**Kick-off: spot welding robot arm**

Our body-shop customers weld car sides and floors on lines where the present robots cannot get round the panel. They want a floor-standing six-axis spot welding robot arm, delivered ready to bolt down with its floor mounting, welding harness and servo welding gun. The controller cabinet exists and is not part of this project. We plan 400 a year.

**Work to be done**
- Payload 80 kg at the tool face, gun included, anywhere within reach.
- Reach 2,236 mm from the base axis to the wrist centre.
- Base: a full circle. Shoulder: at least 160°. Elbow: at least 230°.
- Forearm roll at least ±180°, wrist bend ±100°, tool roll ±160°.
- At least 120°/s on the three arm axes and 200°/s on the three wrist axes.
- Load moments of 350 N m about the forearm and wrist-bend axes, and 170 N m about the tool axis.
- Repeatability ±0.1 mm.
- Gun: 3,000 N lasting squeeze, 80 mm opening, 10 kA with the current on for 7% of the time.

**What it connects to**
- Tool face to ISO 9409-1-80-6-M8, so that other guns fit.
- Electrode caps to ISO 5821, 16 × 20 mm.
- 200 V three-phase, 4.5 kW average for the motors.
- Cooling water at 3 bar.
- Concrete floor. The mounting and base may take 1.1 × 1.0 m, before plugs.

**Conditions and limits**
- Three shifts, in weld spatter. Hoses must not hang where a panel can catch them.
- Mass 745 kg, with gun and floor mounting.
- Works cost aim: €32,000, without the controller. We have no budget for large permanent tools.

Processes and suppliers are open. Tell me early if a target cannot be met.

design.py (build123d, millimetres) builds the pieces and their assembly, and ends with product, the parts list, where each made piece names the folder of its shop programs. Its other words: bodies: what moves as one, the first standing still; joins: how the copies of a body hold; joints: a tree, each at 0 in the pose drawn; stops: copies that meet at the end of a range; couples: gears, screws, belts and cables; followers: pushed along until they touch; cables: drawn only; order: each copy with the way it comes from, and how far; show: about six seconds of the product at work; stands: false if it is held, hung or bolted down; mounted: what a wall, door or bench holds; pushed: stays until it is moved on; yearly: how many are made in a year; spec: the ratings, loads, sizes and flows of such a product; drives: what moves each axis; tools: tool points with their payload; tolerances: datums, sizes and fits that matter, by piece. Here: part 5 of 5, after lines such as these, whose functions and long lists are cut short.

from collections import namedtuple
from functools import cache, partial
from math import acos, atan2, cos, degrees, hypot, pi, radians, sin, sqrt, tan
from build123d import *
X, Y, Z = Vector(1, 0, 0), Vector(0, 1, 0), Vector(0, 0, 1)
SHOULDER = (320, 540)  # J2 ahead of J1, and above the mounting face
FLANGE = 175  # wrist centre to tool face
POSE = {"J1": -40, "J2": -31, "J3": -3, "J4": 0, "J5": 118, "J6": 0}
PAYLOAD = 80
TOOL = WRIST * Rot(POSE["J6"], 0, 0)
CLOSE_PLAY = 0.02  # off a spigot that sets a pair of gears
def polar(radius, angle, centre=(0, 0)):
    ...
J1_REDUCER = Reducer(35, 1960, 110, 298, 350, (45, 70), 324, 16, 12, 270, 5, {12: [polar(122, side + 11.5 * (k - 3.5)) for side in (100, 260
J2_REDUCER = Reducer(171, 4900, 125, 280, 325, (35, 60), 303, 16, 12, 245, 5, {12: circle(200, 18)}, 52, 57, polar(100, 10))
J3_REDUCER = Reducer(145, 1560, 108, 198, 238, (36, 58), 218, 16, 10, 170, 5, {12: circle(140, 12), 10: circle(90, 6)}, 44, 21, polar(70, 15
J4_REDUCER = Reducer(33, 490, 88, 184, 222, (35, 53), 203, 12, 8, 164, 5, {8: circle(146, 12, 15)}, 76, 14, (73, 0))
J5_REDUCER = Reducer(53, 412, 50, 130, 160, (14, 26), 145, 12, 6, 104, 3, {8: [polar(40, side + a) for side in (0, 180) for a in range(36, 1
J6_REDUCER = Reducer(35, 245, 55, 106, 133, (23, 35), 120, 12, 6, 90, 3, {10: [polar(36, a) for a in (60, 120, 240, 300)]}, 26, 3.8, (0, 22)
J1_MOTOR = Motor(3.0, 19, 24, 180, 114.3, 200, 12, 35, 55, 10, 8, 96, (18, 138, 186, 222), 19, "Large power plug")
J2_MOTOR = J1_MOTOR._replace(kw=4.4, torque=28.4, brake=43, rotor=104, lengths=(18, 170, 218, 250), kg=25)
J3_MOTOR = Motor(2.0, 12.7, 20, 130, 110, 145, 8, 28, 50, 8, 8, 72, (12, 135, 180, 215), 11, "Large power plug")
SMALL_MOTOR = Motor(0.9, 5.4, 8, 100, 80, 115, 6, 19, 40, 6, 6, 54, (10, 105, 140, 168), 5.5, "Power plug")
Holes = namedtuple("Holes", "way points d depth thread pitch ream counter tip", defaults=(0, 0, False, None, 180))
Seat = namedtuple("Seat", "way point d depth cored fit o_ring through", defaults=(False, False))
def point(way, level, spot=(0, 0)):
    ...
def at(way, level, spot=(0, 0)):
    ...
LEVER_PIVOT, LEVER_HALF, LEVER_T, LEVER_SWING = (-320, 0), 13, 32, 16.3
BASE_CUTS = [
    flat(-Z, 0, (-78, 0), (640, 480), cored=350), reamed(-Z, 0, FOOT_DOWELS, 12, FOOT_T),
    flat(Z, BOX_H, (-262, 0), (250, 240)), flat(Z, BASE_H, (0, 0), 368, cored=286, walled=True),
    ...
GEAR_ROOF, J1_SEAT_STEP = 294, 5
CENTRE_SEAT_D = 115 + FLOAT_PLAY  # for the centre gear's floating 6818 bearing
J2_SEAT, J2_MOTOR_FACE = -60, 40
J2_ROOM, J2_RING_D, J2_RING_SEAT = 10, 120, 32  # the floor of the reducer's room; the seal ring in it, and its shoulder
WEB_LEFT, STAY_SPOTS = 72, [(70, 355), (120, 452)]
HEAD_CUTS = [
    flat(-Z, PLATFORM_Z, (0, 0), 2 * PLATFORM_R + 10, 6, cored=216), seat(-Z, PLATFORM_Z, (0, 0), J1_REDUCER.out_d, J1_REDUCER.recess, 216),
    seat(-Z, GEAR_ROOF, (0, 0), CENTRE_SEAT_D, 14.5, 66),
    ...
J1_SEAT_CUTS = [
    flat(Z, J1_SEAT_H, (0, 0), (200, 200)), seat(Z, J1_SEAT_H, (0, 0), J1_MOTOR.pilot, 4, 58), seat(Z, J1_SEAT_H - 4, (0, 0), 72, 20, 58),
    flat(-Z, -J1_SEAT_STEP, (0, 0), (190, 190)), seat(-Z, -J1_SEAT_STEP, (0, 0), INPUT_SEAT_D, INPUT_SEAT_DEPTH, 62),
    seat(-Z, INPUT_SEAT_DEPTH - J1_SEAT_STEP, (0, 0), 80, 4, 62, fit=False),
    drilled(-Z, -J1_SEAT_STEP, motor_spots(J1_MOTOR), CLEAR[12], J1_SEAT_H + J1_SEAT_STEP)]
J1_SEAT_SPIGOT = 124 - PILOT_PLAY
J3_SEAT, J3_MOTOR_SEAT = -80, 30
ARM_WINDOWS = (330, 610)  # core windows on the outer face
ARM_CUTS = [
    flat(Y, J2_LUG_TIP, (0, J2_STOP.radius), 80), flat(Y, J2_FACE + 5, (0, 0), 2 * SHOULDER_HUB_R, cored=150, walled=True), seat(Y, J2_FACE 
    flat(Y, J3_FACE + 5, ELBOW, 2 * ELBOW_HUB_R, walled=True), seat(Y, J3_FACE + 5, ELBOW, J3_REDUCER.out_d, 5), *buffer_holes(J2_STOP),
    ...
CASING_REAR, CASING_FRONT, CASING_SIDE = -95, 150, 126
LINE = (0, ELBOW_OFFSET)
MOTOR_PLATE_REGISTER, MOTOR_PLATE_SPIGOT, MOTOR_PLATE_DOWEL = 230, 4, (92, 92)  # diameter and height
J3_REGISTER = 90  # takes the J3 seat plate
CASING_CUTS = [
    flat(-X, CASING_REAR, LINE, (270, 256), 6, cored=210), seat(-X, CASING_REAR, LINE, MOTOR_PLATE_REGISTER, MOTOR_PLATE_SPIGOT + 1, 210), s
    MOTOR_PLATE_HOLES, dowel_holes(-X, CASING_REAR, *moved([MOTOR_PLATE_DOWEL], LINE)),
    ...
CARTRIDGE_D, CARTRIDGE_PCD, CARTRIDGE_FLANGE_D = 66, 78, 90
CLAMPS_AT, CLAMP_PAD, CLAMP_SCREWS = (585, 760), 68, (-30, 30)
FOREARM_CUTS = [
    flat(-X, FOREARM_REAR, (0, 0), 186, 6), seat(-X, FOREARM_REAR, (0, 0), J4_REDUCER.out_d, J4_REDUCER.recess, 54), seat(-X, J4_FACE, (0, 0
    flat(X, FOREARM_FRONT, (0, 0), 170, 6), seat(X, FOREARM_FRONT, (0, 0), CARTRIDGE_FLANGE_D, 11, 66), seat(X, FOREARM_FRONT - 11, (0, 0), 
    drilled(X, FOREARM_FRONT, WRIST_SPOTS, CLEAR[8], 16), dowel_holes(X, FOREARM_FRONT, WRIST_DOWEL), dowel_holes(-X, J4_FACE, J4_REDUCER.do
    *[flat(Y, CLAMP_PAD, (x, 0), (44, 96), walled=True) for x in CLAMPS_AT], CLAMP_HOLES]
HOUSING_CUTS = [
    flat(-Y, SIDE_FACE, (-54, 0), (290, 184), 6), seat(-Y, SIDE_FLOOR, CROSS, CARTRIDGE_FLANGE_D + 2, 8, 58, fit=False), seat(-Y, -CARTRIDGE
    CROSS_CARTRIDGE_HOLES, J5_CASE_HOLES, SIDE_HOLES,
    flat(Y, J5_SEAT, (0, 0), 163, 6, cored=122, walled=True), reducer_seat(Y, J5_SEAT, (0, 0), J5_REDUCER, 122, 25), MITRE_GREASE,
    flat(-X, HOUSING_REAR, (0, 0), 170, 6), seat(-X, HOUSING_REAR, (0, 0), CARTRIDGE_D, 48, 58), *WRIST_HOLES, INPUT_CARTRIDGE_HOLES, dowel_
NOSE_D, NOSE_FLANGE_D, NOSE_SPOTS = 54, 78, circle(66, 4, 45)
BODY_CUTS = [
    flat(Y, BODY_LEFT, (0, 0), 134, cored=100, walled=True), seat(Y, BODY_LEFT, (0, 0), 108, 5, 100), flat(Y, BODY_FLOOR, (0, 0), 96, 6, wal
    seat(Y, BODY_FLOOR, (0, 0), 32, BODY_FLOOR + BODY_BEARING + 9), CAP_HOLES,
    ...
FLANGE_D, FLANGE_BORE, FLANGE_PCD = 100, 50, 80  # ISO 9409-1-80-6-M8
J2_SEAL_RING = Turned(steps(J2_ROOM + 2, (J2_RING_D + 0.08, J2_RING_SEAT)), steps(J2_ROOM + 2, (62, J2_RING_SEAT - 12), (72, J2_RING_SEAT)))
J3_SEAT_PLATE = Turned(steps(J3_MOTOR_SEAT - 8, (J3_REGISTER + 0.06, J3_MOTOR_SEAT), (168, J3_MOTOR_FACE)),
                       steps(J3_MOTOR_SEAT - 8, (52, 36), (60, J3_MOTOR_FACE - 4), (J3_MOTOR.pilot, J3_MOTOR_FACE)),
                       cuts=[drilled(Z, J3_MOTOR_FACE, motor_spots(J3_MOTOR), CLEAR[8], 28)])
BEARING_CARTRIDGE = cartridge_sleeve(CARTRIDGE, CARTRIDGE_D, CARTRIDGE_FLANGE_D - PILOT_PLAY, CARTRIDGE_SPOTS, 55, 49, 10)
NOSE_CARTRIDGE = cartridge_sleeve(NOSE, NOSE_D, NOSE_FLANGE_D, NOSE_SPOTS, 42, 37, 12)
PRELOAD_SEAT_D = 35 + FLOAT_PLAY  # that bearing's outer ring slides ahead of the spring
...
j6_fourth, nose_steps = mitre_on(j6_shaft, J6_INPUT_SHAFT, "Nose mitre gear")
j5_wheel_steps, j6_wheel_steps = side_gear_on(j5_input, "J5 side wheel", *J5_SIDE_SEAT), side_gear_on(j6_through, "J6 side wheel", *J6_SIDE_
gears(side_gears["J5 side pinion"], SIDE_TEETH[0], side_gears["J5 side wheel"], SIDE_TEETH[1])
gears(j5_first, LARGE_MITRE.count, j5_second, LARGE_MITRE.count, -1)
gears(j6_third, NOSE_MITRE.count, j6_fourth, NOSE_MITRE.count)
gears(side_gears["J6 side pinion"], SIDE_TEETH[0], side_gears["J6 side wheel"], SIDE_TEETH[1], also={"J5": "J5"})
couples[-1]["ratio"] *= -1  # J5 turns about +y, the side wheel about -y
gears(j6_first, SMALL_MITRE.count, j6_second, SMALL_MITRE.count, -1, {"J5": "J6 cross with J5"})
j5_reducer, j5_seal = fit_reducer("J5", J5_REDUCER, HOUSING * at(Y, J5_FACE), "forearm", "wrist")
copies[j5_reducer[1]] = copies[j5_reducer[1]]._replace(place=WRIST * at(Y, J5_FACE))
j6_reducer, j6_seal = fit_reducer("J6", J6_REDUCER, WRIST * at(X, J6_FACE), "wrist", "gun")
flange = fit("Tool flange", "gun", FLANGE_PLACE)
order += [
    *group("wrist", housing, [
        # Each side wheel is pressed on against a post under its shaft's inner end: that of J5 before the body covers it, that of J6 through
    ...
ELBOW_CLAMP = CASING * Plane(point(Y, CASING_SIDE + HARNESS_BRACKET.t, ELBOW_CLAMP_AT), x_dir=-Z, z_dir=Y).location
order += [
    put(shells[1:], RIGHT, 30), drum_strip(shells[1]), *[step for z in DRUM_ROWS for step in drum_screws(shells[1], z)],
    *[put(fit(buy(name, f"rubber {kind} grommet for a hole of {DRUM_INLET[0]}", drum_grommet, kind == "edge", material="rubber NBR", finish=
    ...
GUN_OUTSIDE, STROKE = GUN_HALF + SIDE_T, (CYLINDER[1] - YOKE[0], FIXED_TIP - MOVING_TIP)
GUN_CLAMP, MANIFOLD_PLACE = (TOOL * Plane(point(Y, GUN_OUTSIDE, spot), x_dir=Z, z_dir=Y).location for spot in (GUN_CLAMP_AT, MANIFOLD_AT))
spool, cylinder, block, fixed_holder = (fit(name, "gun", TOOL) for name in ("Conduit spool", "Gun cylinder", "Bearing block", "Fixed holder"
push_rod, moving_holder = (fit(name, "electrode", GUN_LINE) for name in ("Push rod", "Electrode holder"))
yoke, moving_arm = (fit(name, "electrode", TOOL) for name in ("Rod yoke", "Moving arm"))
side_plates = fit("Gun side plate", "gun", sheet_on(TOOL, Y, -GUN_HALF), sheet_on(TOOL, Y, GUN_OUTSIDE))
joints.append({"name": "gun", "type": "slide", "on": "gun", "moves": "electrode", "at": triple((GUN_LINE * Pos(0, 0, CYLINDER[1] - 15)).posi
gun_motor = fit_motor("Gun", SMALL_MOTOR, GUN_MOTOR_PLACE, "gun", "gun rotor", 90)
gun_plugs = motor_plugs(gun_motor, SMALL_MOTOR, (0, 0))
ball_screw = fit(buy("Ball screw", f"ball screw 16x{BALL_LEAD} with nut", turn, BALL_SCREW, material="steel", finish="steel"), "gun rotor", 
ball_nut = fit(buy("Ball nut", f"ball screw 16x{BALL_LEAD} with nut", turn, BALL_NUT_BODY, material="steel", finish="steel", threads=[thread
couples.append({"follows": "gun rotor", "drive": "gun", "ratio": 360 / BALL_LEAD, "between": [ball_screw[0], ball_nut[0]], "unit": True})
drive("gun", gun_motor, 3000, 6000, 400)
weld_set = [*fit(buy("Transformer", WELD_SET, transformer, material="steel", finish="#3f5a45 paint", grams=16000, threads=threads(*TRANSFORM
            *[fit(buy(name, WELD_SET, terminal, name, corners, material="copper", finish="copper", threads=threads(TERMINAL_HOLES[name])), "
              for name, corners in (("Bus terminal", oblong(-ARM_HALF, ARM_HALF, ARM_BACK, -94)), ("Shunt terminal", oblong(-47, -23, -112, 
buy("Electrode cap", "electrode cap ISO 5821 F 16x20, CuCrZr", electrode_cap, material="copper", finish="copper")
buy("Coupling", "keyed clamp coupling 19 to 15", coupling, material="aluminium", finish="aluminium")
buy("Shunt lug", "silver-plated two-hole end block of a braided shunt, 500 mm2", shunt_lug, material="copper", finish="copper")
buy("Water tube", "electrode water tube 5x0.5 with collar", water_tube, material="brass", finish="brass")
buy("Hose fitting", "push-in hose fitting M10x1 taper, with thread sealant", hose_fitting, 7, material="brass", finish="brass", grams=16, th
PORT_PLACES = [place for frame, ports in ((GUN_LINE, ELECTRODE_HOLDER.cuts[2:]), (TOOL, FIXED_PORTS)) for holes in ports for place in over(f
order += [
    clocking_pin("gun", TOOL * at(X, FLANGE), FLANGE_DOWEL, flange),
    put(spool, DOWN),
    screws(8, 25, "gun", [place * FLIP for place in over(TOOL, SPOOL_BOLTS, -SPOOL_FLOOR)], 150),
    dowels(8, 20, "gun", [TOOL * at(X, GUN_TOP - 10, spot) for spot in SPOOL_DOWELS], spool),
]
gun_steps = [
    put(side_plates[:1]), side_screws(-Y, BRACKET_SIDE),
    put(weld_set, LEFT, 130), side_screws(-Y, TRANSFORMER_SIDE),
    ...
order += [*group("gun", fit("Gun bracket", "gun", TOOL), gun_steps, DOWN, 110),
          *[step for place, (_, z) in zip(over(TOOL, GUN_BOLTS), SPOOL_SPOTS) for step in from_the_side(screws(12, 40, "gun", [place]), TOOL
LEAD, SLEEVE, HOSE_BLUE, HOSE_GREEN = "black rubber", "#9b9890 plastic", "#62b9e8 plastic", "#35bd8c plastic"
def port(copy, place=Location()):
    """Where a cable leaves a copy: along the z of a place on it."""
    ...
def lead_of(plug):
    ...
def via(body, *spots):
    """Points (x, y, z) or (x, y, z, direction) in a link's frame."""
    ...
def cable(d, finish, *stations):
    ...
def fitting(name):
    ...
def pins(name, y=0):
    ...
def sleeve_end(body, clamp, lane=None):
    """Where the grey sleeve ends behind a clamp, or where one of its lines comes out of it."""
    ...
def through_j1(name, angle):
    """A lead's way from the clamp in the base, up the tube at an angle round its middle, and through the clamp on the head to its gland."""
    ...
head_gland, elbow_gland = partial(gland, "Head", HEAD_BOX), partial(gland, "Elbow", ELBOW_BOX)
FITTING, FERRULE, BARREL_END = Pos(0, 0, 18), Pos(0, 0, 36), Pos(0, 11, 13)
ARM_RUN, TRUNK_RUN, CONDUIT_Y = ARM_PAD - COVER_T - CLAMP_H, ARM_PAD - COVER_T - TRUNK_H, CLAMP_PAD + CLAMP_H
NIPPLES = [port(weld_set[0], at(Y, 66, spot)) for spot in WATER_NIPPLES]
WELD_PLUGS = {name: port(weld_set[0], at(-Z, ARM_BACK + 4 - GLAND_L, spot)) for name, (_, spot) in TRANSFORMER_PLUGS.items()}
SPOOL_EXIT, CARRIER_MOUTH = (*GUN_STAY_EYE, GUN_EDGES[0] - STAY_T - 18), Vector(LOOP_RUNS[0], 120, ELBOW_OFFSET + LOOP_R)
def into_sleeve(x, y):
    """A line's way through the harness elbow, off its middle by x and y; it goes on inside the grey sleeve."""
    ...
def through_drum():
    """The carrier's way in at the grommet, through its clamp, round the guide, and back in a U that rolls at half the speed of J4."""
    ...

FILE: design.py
cables = [
    # Through J1: between the two clamps 0.6 m of each lead, made for 360 degrees a metre each way, takes the twist
    cable(SHOULDER_LEAD_D, LEAD, pins("Shoulder power", 24), *through_j1("J1 feed", 260)),
    cable(SHOULDER_LEAD_D, LEAD, pins("Shoulder power", -24), *through_j1("J2 feed", 80)),
    cable(ELBOW_LEAD_D, LEAD, pins("Elbow power"), *through_j1("elbow feed", 170)),
    cable(SIGNAL_LEAD_D, LEAD, pins("Encoder"), *through_j1("signal", 350)),
    *[cable(2, "red rubber", port(holder[0], Pos(-27, y, 14)), port("Battery board-1", Pos(BOARD_SOCKETS[cell], 0, BOARD_T + 7))) for cell, y in (("cell A", -11), ("cell B", 11))],
    cable(3, LEAD, port("Battery board-1", Pos(BOARD_SOCKETS["encoders"], 0, BOARD_T + 7)), *via("base", (-325, 10, 145)), pins("Encoder", -24)),
    # Earth: each supply to a screw of its own, and the plate to the base
    *[cable(5, "#9ac21c plastic", pins(name, y), port(f"Earth lug-{k}", BARREL_END)) for k, (name, y) in enumerate((("Elbow power", -48), ("Shoulder power", -48), ("Welding", -9), ("Gun", -9)), 1)],
    cable(6, "#9ac21c plastic", port("Earth lug-5", BARREL_END), *via("base", (-352, 206, 212, Z), (-364, 150, 258)), port("Earth lug-6", BARREL_END)),
    # The welding harness's four lines, from the wing of the connector plate; they run without a joint to the gun
    cable(WELD_D, LEAD, pins("Welding"), *into_sleeve(8, -8)),
    cable(GUN_LEAD_D, "white plastic", pins("Gun"), *into_sleeve(-8, -8)),
    *[cable(MAIN_HOSE_D, HOSE_BLUE, port(union, at(-Z, -22)), *into_sleeve(x, 8)) for union, x in zip(unions, (8, -8))],
    # To the motors
    cable(SHOULDER_LEAD_D, LEAD, head_gland("J1 power"), *via("head", (-150, 180, 325), (-215, 155, 400), (-225, 134, 470)), lead_of(j1_plugs[0])),
    cable(6, LEAD, head_gland("J1 encoder"), *via("head", (-85, 160, 400), (-180, 150, 560), (-190, 100, 620)), lead_of(j1_plugs[1])),
    cable(SHOULDER_LEAD_D, LEAD, head_gland("J2 power"), *via("head", (185, 175, 360)), lead_of(j2_plugs[0])),
    cable(6, LEAD, head_gland("J2 encoder"), *via("head", (110, 262, 335), (195, 262, 410)), lead_of(j2_plugs[1])),
    cable(TRUNK_D, LEAD, head_gland("trunk"), *via("head", (40, 160, 455), (22, 70, 503), (20, -20, 495), (15, -130, 440), (45, -255, 362), (150, -365, 355)),
          *via("lower arm", (40, -372, -10), (36, -335, 160), *[(COVER_TRUNK[0], TRUNK_RUN, z + up * (COVER_TRUNK[1] - 15), Z) for z, up in zip(ARM_WINDOWS, (1, -1))], (24, -362, 790)),
          *via("casing", (-130, -290, 160), (-170, -150, 340), (-170, 0, 385), (-135, 128, 322)), elbow_gland("trunk")),
    *[cable(ELBOW_BOX.glands[f"{joint} {kind}"][2], LEAD, elbow_gland(f"{joint} {kind}"), *via("casing", *way), lead_of(wrist_plugs[joint][k])) for joint, ways in (
        ("J4", ([(-130, 146, 225), (-190, 105, 215)], [(-180, 165, 235), (-262, 100, 228)])), ("J5", ([(-110, 160, 222), (-172, 152, 240)], [(-170, 180, 215), (-255, 140, 232)])),
        ("J6", ([(-130, 146, 140), (-200, 70, 90)], [(-170, 168, 150), (-272, 70, 104)])), ("J3", ([(-65, 155, 130)], [(-62, 200, 130)])))
      for k, (kind, way) in enumerate(zip(("power", "encoder"), ways))],

    # The welding harness: a slack loop round J1, up the lower arm, over the elbow
    cable(CONDUIT_D, SLEEVE, port("Harness elbow-1", SWIVEL_MOUTH),
          *via("head", (-200, -380, 410), (-255, -275, 605), (-280, -40, 640), (-262, 125, 540), (-215, 215, 410), (-125, 262, 368), (-30, 268, 398), (32, 232, 500),
               *[(STAY_EYE[0], y, STAY_EYE[1], -Y) for y in (WEB_LEFT + 38, WEB_LEFT - 10)], (35, -140, 520), (50, -255, 430), (160, -325, 415)),
          *via("lower arm", (-36, -324, 60), (-31, ARM_RUN, 285), *[(COVER_CLAMP[0], ARM_RUN, z + up * COVER_CLAMP[1], Z) for z, up in zip(ARM_WINDOWS, (1, -1))], (-30, ARM_RUN, 800)),
          *via("casing", (-70, -270, 190), (-70, -160, 410), (-64, 20, 500), (ELBOW_CLAMP_AT[0], CASING_SIDE + HARNESS_BRACKET.t + CLAMP_H, ELBOW_CLAMP_AT[1] + 14, -Z)), sleeve_end("casing", ELBOW_CLAMP)),
    *[cable(d, finish, sleeve_end("casing", ELBOW_CLAMP, place),
            *via("casing", (-95 + 17 * k, 202, 225), (-62 + 13 * k, 204, 118 + 11 * k), (10, 206, 76 + 16 * k), (110, 206, 64 + 16 * k), (210 - 11 * k, 204, 112 + 12 * k),
                 (290 - 17 * k, 204, 225), (*CARRIER_MOUTH + point(Y, 0, polar(11, 45 + 90 * lane)), Y)))
      for k, (d, finish, place, lane) in enumerate(((MAIN_HOSE_D, HOSE_BLUE, 0, 3), (MAIN_HOSE_D, HOSE_BLUE, 3, 0), (WELD_D, LEAD, 2, 2), (GUN_LEAD_D, "white plastic", 1, 1)))],
    # The conduit is a closed three-axis cable carrier, with a least bend of R 60 and a chamber each for leads and hoses: through the drum, the clamps and the wrist guide, in a slack loop, and round the spool
    cable(CONDUIT_D, LEAD, *through_drum(), *via("forearm", (CLAMPS_AT[1] + 15, CONDUIT_Y, 0, X), (820, 102, 0), (875, 104, 0)),
          *via("wrist", (STRAP_AT[0], 105, STRAP_AT[1], Vector(cos(radians(STRAP_TURN)), 0, sin(radians(STRAP_TURN)))), (230, 118, 118)),
          *via("gun", (355, 112, 195), (440, 0, 222), (385, -118, 180), (280, -116, 85), (*GUN_STAY_EYE, -40, -Z), (*SPOOL_EXIT, Z))),
    cable(CONDUIT_D, SLEEVE, *via("gun", (*SPOOL_EXIT, -Z), (272, -58, -232), (340, 10, -278), (408, 82, -215), (GUN_CLAMP_AT[0], GUN_OUTSIDE + CLAMP_H, GUN_CLAMP_AT[1] - 14, Z)), sleeve_end("gun", GUN_CLAMP)),
    # On the gun: weld primary, the gun lead's three branches, and the shunt
    cable(WELD_D, LEAD, sleeve_end("gun", GUN_CLAMP, 3), *via("gun", (478, 82, -36, X), (528, 86, -95, -Z), (516, 44, -184)), WELD_PLUGS["weld"]),
    cable(10, LEAD, sleeve_end("gun", GUN_CLAMP, 2), *via("gun", (418, 85, 130, Z)), lead_of(gun_plugs[0])),
    cable(6, LEAD, sleeve_end("gun", GUN_CLAMP, 2), *via("gun", (392, 82, 10), (362, 80, 120)), lead_of(gun_plugs[1])),
    cable(5, LEAD, sleeve_end("gun", GUN_CLAMP, 2), *via("gun", (442, 72, -58, X), (470, 74, -100, -Z), (466, 52, -158)), WELD_PLUGS["sensors"]),
    cable(26, "copper", port("Shunt lug-1", FERRULE), *via("gun", (712, -240, 21)), port("Shunt lug-2", FERRULE)),  # long enough to bend on over 3.5 diameters with the gun shut
    # Water: the manifold feeds the transformer and each electrode side by side
    cable(MAIN_HOSE_D, HOSE_BLUE, sleeve_end("gun", GUN_CLAMP, 0), *via("gun", (462, 98, -12)), fitting("flow")),
    cable(MAIN_HOSE_D, HOSE_BLUE, sleeve_end("gun", GUN_CLAMP, 1), *via("gun", (452, 108, 4)), fitting("return")),
    cable(HOSE_D, HOSE_GREEN, fitting("transformer flow"), *via("gun", (656, 98, -32), (636, 112, -62)), NIPPLES[0]),
    cable(HOSE_D, HOSE_GREEN, fitting("transformer return"), *via("gun", (664, 120, -44), (640, 122, -94)), NIPPLES[1]),
    cable(HOSE_D, HOSE_GREEN, fitting("moving flow"), *via("gun", (690, 84, 15), (735, 92, -60), (820, 85, -55), (862, 78, -5)), *via("electrode", (850, 74, 72)), port("Hose fitting-1", FITTING)),
    cable(HOSE_D, HOSE_GREEN, port("Hose fitting-2", FITTING), *via("electrode", (862, -76, 70)),
          *via("gun", (868, -70, -10), (810, -55, -58), (725, -48, -58), (686, 0, -58, Y), (690, 85, -52), (680, 108, 18)), fitting("moving return")),
    cable(HOSE_D, HOSE_GREEN, fitting("fixed flow"), *via("gun", (668, 82, -4), (670, 62, -62), (668, 0, -86, -Y), (725, -34, -88), (990, -30, -62), (1075, -45, 0), (1106, -74, 72)), port("Hose fitting-3", FITTING)),
    cable(HOSE_D, HOSE_GREEN, port("Hose fitting-4", FITTING), *via("gun", (1097, 74, 72), (1078, 40, -8), (1000, 30, -55), (850, 31, -72), (750, 70, -88), (700, 112, -50), (668, 116, 4)), fitting("fixed return")),
]


def placed(piece):
    shape = shapes[piece]()
    return [copy.place * shape for copy in copies.values() if copy.piece == piece]


if __name__ == "__main__":
    assembly = Compound(children=[
        *placed("Floor plate"),  # Floor plate
        *placed("Base"),  # Base
        *placed("Connector plate"),  # Connector plate
        *placed("Battery door"),  # Battery door
        *placed("Cell holder"),  # Cell holder
        *placed("Elbow power connector"),  # Elbow power connector
        *placed("Shoulder power connector"),  # Shoulder power connector
        *placed("Encoder connector"),  # Encoder connector
        *placed("Welding connector"),  # Welding connector
        *placed("Gun connector"),  # Gun connector
        *placed("Stop lever"),  # Stop lever
        *placed("Water union"),  # Water union
        *placed("Floor anchor"),  # Floor anchor
        *placed("Dowel 12x30"),  # Dowel 12x30
        *placed("Washer M20"),  # Washer M20
        *placed("Cap screw M20x55, thread lock"),  # Cap screw M20x55, thread lock
        *placed("Shoulder screw"),  # Shoulder screw
        *placed("Stop block"),  # Stop block
        *placed("Buffer plate 50x30"),  # Buffer plate 50x30
        *placed("Buffer 50x30"),  # Buffer 50x30
        *placed("Button screw M6x14, thread lock"),  # Button screw M6x14, thread lock
        *placed("Cap screw M12x50, thread lock"),  # Cap screw M12x50, thread lock
        *placed("Harness shelf"),  # Harness shelf
        *placed("Cap screw M8x25, thread lock"),  # Cap screw M8x25, thread lock
        *placed("Harness elbow"),  # Harness elbow
        *placed("Cap screw M5x12, thread lock"),  # Cap screw M5x12, thread lock
        *placed("Union nut"),  # Union nut
        *placed("Toothed washer"),  # Toothed washer
        *placed("Earth lug"),  # Earth lug
        *placed("Button screw M6x10, thread lock"),  # Button screw M6x10, thread lock
        *placed("Standoff M6x120, thread lock"),  # Standoff M6x120, thread lock
        *placed("Loom clamp"),  # Loom clamp
        *placed("Cap screw M6x30, thread lock"),  # Cap screw M6x30, thread lock
        *placed("Cap screw M6x80, thread lock"),  # Cap screw M6x80, thread lock
        *placed("Lock nut M6"),  # Lock nut M6
        *placed("Cap screw M6x12, thread lock"),  # Cap screw M6x12, thread lock
        *placed("Cap screw M4x8, thread lock"),  # Cap screw M4x8, thread lock
        *placed("Board spacer"),  # Board spacer
        *placed("Battery board"),  # Battery board
        *placed("Cap screw M3x6, thread lock"),  # Cap screw M3x6, thread lock
        *placed("Lithium cell 3.6 V"),  # Lithium cell 3.6 V
        *placed("J1 reducer case"),  # J1 reducer case
        *placed("J1 reducer output"),  # J1 reducer output
        *placed("J1 O-ring"),  # J1 O-ring
        *placed("Turning head"),  # Turning head
        *placed("J1 motor seat"),  # J1 motor seat
        *placed("Stop pin"),  # Stop pin
        *placed("J1 centre gear"),  # J1 centre gear
        *placed("J1 input gear"),  # J1 input gear
        *placed("J1 motor stator"),  # J1 motor stator
        *placed("J1 motor rotor"),  # J1 motor rotor
        *placed("J1 motor brake 24 N m"),  # J1 motor brake 24 N m
        *placed("J1 motor encoder"),  # J1 motor encoder
        *placed("J1 motor bearing cage"),  # J1 motor bearing cage
        *placed("Large power plug"),  # Large power plug
        *placed("Encoder plug"),  # Encoder plug
        *placed("J1 reducer input gear"),  # J1 reducer input gear
        *placed("Oil seal 75x90x10"),  # Oil seal 75x90x10
        *placed("Grease plug"),  # Grease plug
        *placed("Cap screw M12x45, thread lock"),  # Cap screw M12x45, thread lock
        *placed("Diamond pin 8x20"),  # Diamond pin 8x20
        *placed("Bearing 6818 inner ring"),  # Bearing 6818 inner ring
        *placed("Bearing 6818 cage"),  # Bearing 6818 cage
        *placed("Bearing 6818 outer ring"),  # Bearing 6818 outer ring
        *placed("Cap screw M12x55, thread lock"),  # Cap screw M12x55, thread lock
        *placed("J1 cable tube"),  # J1 cable tube
        *placed("J1 tube liner"),  # J1 tube liner
        *placed("Bearing 6310 inner ring"),  # Bearing 6310 inner ring
        *placed("Bearing 6310 cage"),  # Bearing 6310 cage
        *placed("Bearing 6310 outer ring"),  # Bearing 6310 outer ring
        *placed("Circlip 50"),  # Circlip 50
        *placed("Oil seal 50x72x12"),  # Oil seal 50x72x12
        *placed("Cap screw M8x100, thread lock"),  # Cap screw M8x100, thread lock
        *placed("Cap screw M12x120, thread lock"),  # Cap screw M12x120, thread lock
        *placed("Head junction box"),  # Head junction box
        *placed("Harness stay"),  # Harness stay
        *placed("Cap screw M8x20, thread lock"),  # Cap screw M8x20, thread lock
        *placed("Harness socket"),  # Harness socket
        *placed("Standoff M6x15, thread lock"),  # Standoff M6x15, thread lock
        *placed("J2 reducer case"),  # J2 reducer case
        *placed("J2 reducer output"),  # J2 reducer output
        *placed("J2 O-ring"),  # J2 O-ring
        *placed("Lower arm"),  # Lower arm
        *placed("J2 motor stator"),  # J2 motor stator
        *placed("J2 motor rotor"),  # J2 motor rotor
        *placed("J2 motor brake 43 N m"),  # J2 motor brake 43 N m
        *placed("J2 motor encoder"),  # J2 motor encoder
        *placed("J2 motor bearing cage"),  # J2 motor bearing cage
        *placed("J2 seal ring"),  # J2 seal ring
        *placed("Buffer plate 50x50"),  # Buffer plate 50x50
        *placed("Buffer 50x50"),  # Buffer 50x50
        *placed("J2 reducer input gear"),  # J2 reducer input gear
        *placed("Cap screw M12x35, thread lock"),  # Cap screw M12x35, thread lock
        *placed("Arm cover"),  # Arm cover
        *placed("Cap screw M6x16, thread lock"),  # Cap screw M6x16, thread lock
        *placed("Trunk clamp"),  # Trunk clamp
        *placed("Cap screw M6x35, thread lock"),  # Cap screw M6x35, thread lock
        *placed("Conduit clamp"),  # Conduit clamp
        *placed("Cap screw M6x55, thread lock"),  # Cap screw M6x55, thread lock
        *placed("J3 reducer case"),  # J3 reducer case
        *placed("J3 reducer output"),  # J3 reducer output
        *placed("J3 O-ring"),  # J3 O-ring
        *placed("Elbow casing"),  # Elbow casing
        *placed("J3 seat plate"),  # J3 seat plate
        *placed("J3 motor stator"),  # J3 motor stator
        *placed("J3 motor rotor"),  # J3 motor rotor
        *placed("J3 motor brake 20 N m"),  # J3 motor brake 20 N m
        *placed("J3 motor encoder"),  # J3 motor encoder
        *placed("J3 motor bearing cage"),  # J3 motor bearing cage
        *placed("Cap screw M10x40, thread lock"),  # Cap screw M10x40, thread lock
        *placed("Cap screw M10x30, thread lock"),  # Cap screw M10x30, thread lock
        *placed("Oil seal 42x60x12"),  # Oil seal 42x60x12
        *placed("J3 reducer input gear"),  # J3 reducer input gear
        *placed("Cap screw M8x110, thread lock"),  # Cap screw M8x110, thread lock
        *placed("Cap screw M8x55, thread lock"),  # Cap screw M8x55, thread lock
        *placed("J4 reducer case"),  # J4 reducer case
        *placed("J4 reducer output"),  # J4 reducer output
        *placed("J4 O-ring"),  # J4 O-ring
        *placed("Forearm"),  # Forearm
        *placed("Motor plate"),  # Motor plate
        *placed("J4 gear shaft"),  # J4 gear shaft
        *placed("J5 drive tube"),  # J5 drive tube
        *placed("J6 drive shaft"),  # J6 drive shaft
        *placed("J5 shaft wheel"),  # J5 shaft wheel
        *placed("J6 shaft wheel"),  # J6 shaft wheel
        *placed("Thrust bearing cage"),  # Thrust bearing cage
        *placed("Thrust bearing washer"),  # Thrust bearing washer
        *placed("Bearing preload washer"),  # Bearing preload washer
        *placed("Bearing 32913 inner ring"),  # Bearing 32913 inner ring
        *placed("Bearing 32913 cage"),  # Bearing 32913 cage
        *placed("Bearing 32913 outer ring"),  # Bearing 32913 outer ring
        *placed("Circlip 65"),  # Circlip 65
        *placed("Key 5x5x20"),  # Key 5x5x20
        *placed("J4 reducer input gear"),  # J4 reducer input gear
        *placed("Cap screw M8x35, thread lock"),  # Cap screw M8x35, thread lock
        *placed("Drum rear ring"),  # Drum rear ring
        *placed("Cap screw M6x40, thread lock"),  # Cap screw M6x40, thread lock
        *placed("Oil seal 45x62x8"),  # Oil seal 45x62x8
        *placed("Oil seal 45x72x10"),  # Oil seal 45x72x10
        *placed("Cap screw M8x30, thread lock"),  # Cap screw M8x30, thread lock
        *placed("Circlip 45"),  # Circlip 45
        *placed("Bearing 32909 inner ring"),  # Bearing 32909 inner ring
        *placed("Bearing 32909 cage"),  # Bearing 32909 cage
        *placed("Bearing 32909 outer ring"),  # Bearing 32909 outer ring
        *placed("Key 5x5x14"),  # Key 5x5x14
        *placed("Oil seal 25x35x7"),  # Oil seal 25x35x7
        *placed("Key 5x5x10"),  # Key 5x5x10
        *placed("J6 shaft collar"),  # J6 shaft collar
        *placed("Bearing 6003 inner ring"),  # Bearing 6003 inner ring
        *placed("Bearing 6003 cage"),  # Bearing 6003 cage
        *placed("Bearing 6003 outer ring"),  # Bearing 6003 outer ring
        *placed("Steady ring"),  # Steady ring
        *placed("J6 pinion"),  # J6 pinion
        *placed("Wrist motor stator"),  # Wrist motor stator
        *placed("Wrist motor rotor"),  # Wrist motor rotor
        *placed("Wrist motor brake 8 N m"),  # Wrist motor brake 8 N m
        *placed("Wrist motor encoder"),  # Wrist motor encoder
        *placed("Wrist motor bearing cage"),  # Wrist motor bearing cage
        *placed("Power plug"),  # Power plug
        *placed("End washer"),  # End washer
        *placed("Cap screw M6x25, thread lock"),  # Cap screw M6x25, thread lock
        *placed("Cap screw M6x18, thread lock"),  # Cap screw M6x18, thread lock
        *placed("J5 pinion"),  # J5 pinion
        *placed("J4 pinion"),  # J4 pinion
        *placed("Cap screw M6x60, thread lock"),  # Cap screw M6x60, thread lock
        *placed("Drum shell"),  # Drum shell
        *placed("Carrier guide"),  # Carrier guide
        *placed("Washer M4"),  # Washer M4
        *placed("Cap screw M4x20, thread lock"),  # Cap screw M4x20, thread lock
        *placed("Lock nut M4"),  # Lock nut M4
        *placed("Carrier bracket"),  # Carrier bracket
        *placed("Drum strip"),  # Drum strip
        *placed("Button screw M5x10, thread lock"),  # Button screw M5x10, thread lock
        *placed("Button screw M5x12, thread lock"),  # Button screw M5x12, thread lock
        *placed("Drum front ring"),  # Drum front ring
        *placed("Wrist housing"),  # Wrist housing
        *placed("Wrist body"),  # Wrist body
        *placed("J5 wrist shaft"),  # J5 wrist shaft
        *placed("J6 wrist shaft"),  # J6 wrist shaft
        *placed("J5 cross shaft"),  # J5 cross shaft
        *placed("J6 cross shaft"),  # J6 cross shaft
        *placed("J5 reducer input gear"),  # J5 reducer input gear
        *placed("J6 through shaft"),  # J6 through shaft
        *placed("J6 input shaft"),  # J6 input shaft
        *placed("J6 reducer input gear"),  # J6 reducer input gear
        *placed("Nose cartridge"),  # Nose cartridge
        *placed("End shim 35"),  # End shim 35
        *placed("Circlip 35"),  # Circlip 35
        *placed("End shim 15"),  # End shim 15
        *placed("Circlip 15"),  # Circlip 15
        *placed("Key 5x5x25"),  # Key 5x5x25
        *placed("Bearing cartridge"),  # Bearing cartridge
        *placed("Large mitre gear"),  # Large mitre gear
        *placed("Mitre shim 28"),  # Mitre shim 28
        *placed("Key 3x3x8"),  # Key 3x3x8
        *placed("Small mitre gear"),  # Small mitre gear
        *placed("Mitre shim 12"),  # Mitre shim 12
        *placed("Key 4x4x8"),  # Key 4x4x8
        *placed("Bearing 6907 inner ring"),  # Bearing 6907 inner ring
        *placed("Bearing 6907 cage"),  # Bearing 6907 cage
        *placed("Bearing 6907 outer ring"),  # Bearing 6907 outer ring
        *placed("Bearing 6002 inner ring"),  # Bearing 6002 inner ring
        *placed("Bearing 6002 cage"),  # Bearing 6002 cage
        *placed("Bearing 6002 outer ring"),  # Bearing 6002 outer ring
        *placed("Bearing 6802 inner ring"),  # Bearing 6802 inner ring
        *placed("Bearing 6802 cage"),  # Bearing 6802 cage
        *placed("Bearing 6802 outer ring"),  # Bearing 6802 outer ring
        *placed("Cap screw M5x14, thread lock"),  # Cap screw M5x14, thread lock
        *placed("J5 side pinion"),  # J5 side pinion
        *placed("Key 5x5x12"),  # Key 5x5x12
        *placed("End shim 32"),  # End shim 32
        *placed("Circlip 32"),  # Circlip 32
        *placed("J6 side pinion"),  # J6 side pinion
        *placed("Key 4x4x10"),  # Key 4x4x10
        *placed("End shim 12"),  # End shim 12
        *placed("Circlip 12"),  # Circlip 12
        *placed("Nose mitre gear"),  # Nose mitre gear
        *placed("J5 side wheel"),  # J5 side wheel
        *placed("J6 side wheel"),  # J6 side wheel
        *placed("J5 reducer case"),  # J5 reducer case
        *placed("J5 reducer output"),  # J5 reducer output
        *placed("J5 O-ring"),  # J5 O-ring
        *placed("J6 reducer case"),  # J6 reducer case
        *placed("J6 reducer output"),  # J6 reducer output
        *placed("J6 O-ring"),  # J6 O-ring
        *placed("Tool flange"),  # Tool flange
        *placed("Wrist side cover"),  # Wrist side cover
        *placed("Cap screw M5x25, thread lock"),  # Cap screw M5x25, thread lock
        *placed("Bearing 6004 inner ring"),  # Bearing 6004 inner ring
        *placed("Bearing 6004 cage"),  # Bearing 6004 cage
        *placed("Bearing 6004 outer ring"),  # Bearing 6004 outer ring
        *placed("End shim 20"),  # End shim 20
        *placed("Circlip 20"),  # Circlip 20
        *placed("Cap screw M10x25, thread lock"),  # Cap screw M10x25, thread lock
        *placed("Wrist cap"),  # Wrist cap
        *placed("Cap screw M5x16, thread lock"),  # Cap screw M5x16, thread lock
        *placed("Drum grommet"),  # Drum grommet
        *placed("Drum blind grommet"),  # Drum blind grommet
        *placed("Cable eye"),  # Cable eye
        *placed("Cap screw M4x12, thread lock"),  # Cap screw M4x12, thread lock
        *placed("Cap screw M4x10, thread lock"),  # Cap screw M4x10, thread lock
        *placed("Harness bracket"),  # Harness bracket
        *placed("Elbow junction box"),  # Elbow junction box
        *placed("Cap screw M6x10, thread lock"),  # Cap screw M6x10, thread lock
        *placed("Guide plate"),  # Guide plate
        *placed("Guide strap"),  # Guide strap
        *placed("Slide bush"),  # Slide bush
        *placed("Button screw M6x8, thread lock"),  # Button screw M6x8, thread lock
        *placed("Conduit spool"),  # Conduit spool
        *placed("Gun cylinder"),  # Gun cylinder
        *placed("Bearing block"),  # Bearing block
        *placed("Fixed holder"),  # Fixed holder
        *placed("Push rod"),  # Push rod
        *placed("Electrode holder"),  # Electrode holder
        *placed("Rod yoke"),  # Rod yoke
        *placed("Moving arm"),  # Moving arm
        *placed("Gun side plate"),  # Gun side plate
        *placed("Gun motor stator"),  # Gun motor stator
        *placed("Gun motor rotor"),  # Gun motor rotor
        *placed("Gun motor brake 8 N m"),  # Gun motor brake 8 N m
        *placed("Gun motor encoder"),  # Gun motor encoder
        *placed("Gun motor bearing cage"),  # Gun motor bearing cage
        *placed("Ball screw"),  # Ball screw
        *placed("Ball nut"),  # Ball nut
        *placed("Transformer"),  # Transformer
        *placed("Bus terminal"),  # Bus terminal
        *placed("Shunt terminal"),  # Shunt terminal
        *placed("Dowel 8x20"),  # Dowel 8x20
        *placed("Bush 35x39x30"),  # Bush 35x39x30
        *placed("Scraper seal 35"),  # Scraper seal 35
        *placed("Bush 12x16x20"),  # Bush 12x16x20
        *placed("Scraper seal 12"),  # Scraper seal 12
        *placed("Bearing 3302 inner ring"),  # Bearing 3302 inner ring
        *placed("Bearing 3302 cage"),  # Bearing 3302 cage
        *placed("Bearing 3302 outer ring"),  # Bearing 3302 outer ring
        *placed("Coupling"),  # Coupling
        *placed("Cap screw M6x110, thread lock"),  # Cap screw M6x110, thread lock
        *placed("Guide rod"),  # Guide rod
        *placed("Cap screw M8x16, thread lock"),  # Cap screw M8x16, thread lock
        *placed("Yoke insulator"),  # Yoke insulator
        *placed("Cap screw M10x20, thread lock"),  # Cap screw M10x20, thread lock
        *placed("Insulating bush M8"),  # Insulating bush M8
        *placed("Spring washer M8"),  # Spring washer M8
        *placed("Cap screw M8x40, thread lock"),  # Cap screw M8x40, thread lock
        *placed("Electrode shank"),  # Electrode shank
        *placed("Water tube"),  # Water tube
        *placed("Electrode cap"),  # Electrode cap
        *placed("Hose fitting"),  # Hose fitting
        *placed("Insulating bush M12"),  # Insulating bush M12
        *placed("Spring washer M12"),  # Spring washer M12
        *placed("Arm spacer"),  # Arm spacer
        *placed("Arm insulator"),  # Arm insulator
        *placed("Fixed arm"),  # Fixed arm
        *placed("Insulating dowel"),  # Insulating dowel
        *placed("Cap screw M12x170, thread lock"),  # Cap screw M12x170, thread lock
        *placed("Lock nut M12"),  # Lock nut M12
        *placed("Spring washer M10"),  # Spring washer M10
        *placed("Cap screw M10x70, thread lock"),  # Cap screw M10x70, thread lock
        *placed("Bus bar"),  # Bus bar
        *placed("Water manifold"),  # Water manifold
        *placed("Cap screw M6x14, thread lock"),  # Cap screw M6x14, thread lock
        *placed("Shunt lug"),  # Shunt lug
        *placed("Conduit stay"),  # Conduit stay
        *placed("Gun bracket"),  # Gun bracket
        *placed("Cap screw M12x40, thread lock"),  # Cap screw M12x40, thread lock
    ])


def registers(cuts, *spigots, geared=(), close=()):
    """Every seat that takes a spigot, bearing or seal is held to H7, and a clocking pin's hole to its place.

    geared: the diameters of the seats that set a pair of gears; close: of those that are cut in one set-up with the register that they run true to.
    """
    seats = [{"at": triple(cut.point - cut.way * cut.depth / 2), "d": cut.d, "size": "H7",
              **({"position": 0.04} if cut.d in close else {"position": 0.05 if cut.d <= 100 else 0.09} if cut.d in geared else {})}
             for cut in cuts if isinstance(cut, Seat) and cut.fit]
    pin_holes = [{"at": triple(cut.points[0] - cut.way * cut.depth / 2), "d": cut.d, "size": "H7", "position": 0.09}
                 for cut in cuts if isinstance(cut, Holes) and cut.ream and cut.d == 8 and len(cut.points) == 1]
    return {"general": "ISO 2768-mK", "features": [*seats, *pin_holes, *spigots]}


def datum(way, level, spot, d):
    """A point on a register's face, and one on its wall."""
    return [triple(point(way, level, polar(d / 2 + 3, 90, spot))), triple(point(way, level, polar(d / 2, 90, spot)) - way * 4)]


def turned_registers(turned, *diameters):
    """The bores H7 and the spigots h6 of a turned piece, which run true to each other."""
    return registers([], *[{"at": [d / 2, 0, (z0 + z1) / 2], "size": size, "position": 0.025}
                           for runs, size in ((turned.inside, "H7"), (turned.outside, "h6")) for d, z0, z1 in runs if round(d) in diameters])


product = {
    "name": "Six-axis spot welding robot arm with servo gun",
    "yearly": 400,
    "pieces": pieces,
    "bodies": {body: [name for name, copy in copies.items() if copy.body == body] for body in dict.fromkeys(copy.body for copy in copies.values())},
    # The flat joints of the grease rooms are closed with liquid gasket
    "joins": joins,
    # The gun's range ends where new caps touch; worn ones go on by CAP_WEAR
    "joints": joints,
    "couples": couples,
    # J4 to J6 are rated at the wrist's allowable load moments.
    "drives": drives,
    "followers": [{"joint": "J1 stop", "between": [lever[0], stop_pin[0]], "pushed": True}],
    "stops": [{"joint": "J1 stop", "at": -LEVER_SWING, "between": [lever[0], "Buffer 50x30-1"]}, {"joint": "J1 stop", "at": LEVER_SWING, "between": [lever[0], "Buffer 50x30-2"]},
              {"joint": "gun", "at": STROKE[0], "between": [yoke[0], cylinder[0]]}, {"joint": "gun", "at": STROKE[1], "between": ["Electrode cap-1", "Electrode cap-2"]}],
    "tools": [{"on": flange[0], "at": triple((TOOL * Pos(FLANGE, 0, 0)).position), "payload_kg": PAYLOAD}],
    # Rails, from the controller cabinet, whose dual-channel stop circuit cuts motors, brakes and welding and so drops the brakes:
    #   motors: seven servo amplifiers, 200 V three-phase, behind the cabinet's breaker. Lasting current, peak for 3 s, core and contact:
    #     shoulder power connector, a lead for each: J1 24 A, 56 A, and J2 33 A, 70 A; 10 mm2, 70 A
    #     elbow power connector, one lead: J3 16 A, 42 A, 6 mm2, 70 A; J4 to J6 7 A, 17 A, 1.5 mm2, 40 A
    #     gun connector: 7 A, 17 A, 1.5 mm2, 40 A
    #   brakes: 24 V DC, 5 A in all, one output for each axis; a pair of small contacts in the motor's connector, and a pair of cores in its lead
    #   encoders: 5 V DC, 1.5 A, and serial data, through the encoder connector (the gun's through the gun connector); backed up at 3.6 V, 0.2 mA, by the cells through the battery board's diodes and fuse
    #   welding: inverter, 600 V 1 kHz, 200 A in pulses, 55 A r.m.s., 10 mm2, through the welding connector; the transformer's thermostat and current coil reach its inputs through the gun connector
    #   earth: from each supply to its own screw on the connector plate, by a strap to the base, and by a core in each lead to every motor, junction box and the transformer
    # The arm's loom is made in one piece, with a keyed plug at every end. It branches in the head junction box to J1 and J2, and in the elbow junction box to J3 to J6.
    # It is laid on from outside, into split clamps. Only its four base leads are threaded: their contact modules, 34 x 15 each, go down the J1 tube one lead at a time and clip into the connectors.
    # The grey sleeve and the conduit carry the weld lead, the white gun lead (motor, brake, encoder and sensor cores) and two hoses. No water enters the base or a box.
    "cables": cables,
    "order": order,

    "show": [{"move": {"J1": 40, "J2": 50, "J3": 10, "J4": 35, "J5": -70, "J6": 60}, "seconds": 1.5}, {"move": {"gun": STROKE[1]}, "seconds": 0.5}, {"move": {"gun": 30}, "seconds": 0.4},
             {"move": {"J1": 75, "J2": 40, "J3": -5, "J4": -40, "J5": -85, "J6": -50}, "seconds": 1.2}, {"move": {"gun": STROKE[1]}, "seconds": 0.4}, {"move": {"gun": 0}, "seconds": 0.5},
             {"move": {joint: 0 for joint in POSE}, "seconds": 1.5}],
    "tolerances": {
        **{name: registers(cuts) for name, cuts in (("Base", BASE_CUTS), ("Lower arm", ARM_CUTS), ("Forearm", FOREARM_CUTS), ("Bearing block", BEARING_BLOCK.cuts), ("Gun cylinder", GUN_CYLINDER.cuts))},
        "Turning head": registers(HEAD_CUTS, geared=(J1_REDUCER.out_d, CENTRE_SEAT_D, 124), close=(J2_MOTOR.pilot,)) | {"datums": datum(-Y, J2_SEAT, SHOULDER, J2_REDUCER.body_d)},
        "J1 motor seat": registers(J1_SEAT_CUTS, {"at": [J1_SEAT_SPIGOT / 2, 0, -J1_SEAT_STEP / 2], "size": "h7"}, geared=(J1_MOTOR.pilot,)),
        "Elbow casing": registers(CASING_CUTS, geared=(J4_REDUCER.body_d,), close=(J3_REGISTER, 90))
        | {"datums": [*datum(-X, CASING_REAR, LINE, MOTOR_PLATE_REGISTER), datum(-Y, J3_SEAT, (0, 0), J3_REDUCER.body_d)[1]]},
        "Motor plate": registers(MOTOR_PLATE.cuts, {"at": [SPIGOT_END - 2, 0, (CLOSE_PLAY - MOTOR_PLATE_REGISTER) / 2], "size": [-0.05, 0]}, close=(SMALL_MOTOR.pilot, PRELOAD_SEAT_D)),
        "Wrist housing": registers(HOUSING_CUTS, geared=(CARTRIDGE_D, J5_REDUCER.body_d)),
        "Wrist body": registers(BODY_CUTS, geared=(32,), close=(NOSE_D, J6_REDUCER.body_d)),
        "Bearing cartridge": turned_registers(BEARING_CARTRIDGE, 55, CARTRIDGE_D),
        "Nose cartridge": turned_registers(NOSE_CARTRIDGE, 42, NOSE_D),
        "J2 seal ring": turned_registers(J2_SEAL_RING, 72, J2_RING_D),
        "J3 seat plate": turned_registers(J3_SEAT_PLATE, 60, J3_REGISTER, J3_MOTOR.pilot),
        # The dowel holes pass right through the outer piece of each pair, which is screwed on for reaming.
        "together": [["Floor plate", "Base"], ["Conduit spool", "Gun bracket"], ["Base", "Stop block"],
                     ["Gun side plate", "Gun cylinder"], ["Gun side plate", "Arm spacer"], ["Gun side plate", "Fixed arm"], ["Arm spacer", "Fixed arm"]]},
    "stands": False,
    "mounted": floor + anchors,
    # Each flow is that through one electrode. Of the supply's 3 bar the two 10 mm bore hoses take 1.7 at 14 l/min: 4 for each cap and 6 for the transformer.
    "spec": {"grams": 1000 * (550 + 145 + 50), "volts": 200, "watts": 4500, "mates": [[flange[0], f"PCD {FLANGE_PCD}"]],
             "loads": [{"joint": "gun", "newtons": 3000}],
             "flows": [{"of": "water", "bar": 3, "bore": 4, **{end: triple((place * Pos(0, 0, 15)).position) for end, place in zip(("in", "out"), ports)}} for ports in (PORT_PLACES[:2], PORT_PLACES[2:])]},
}
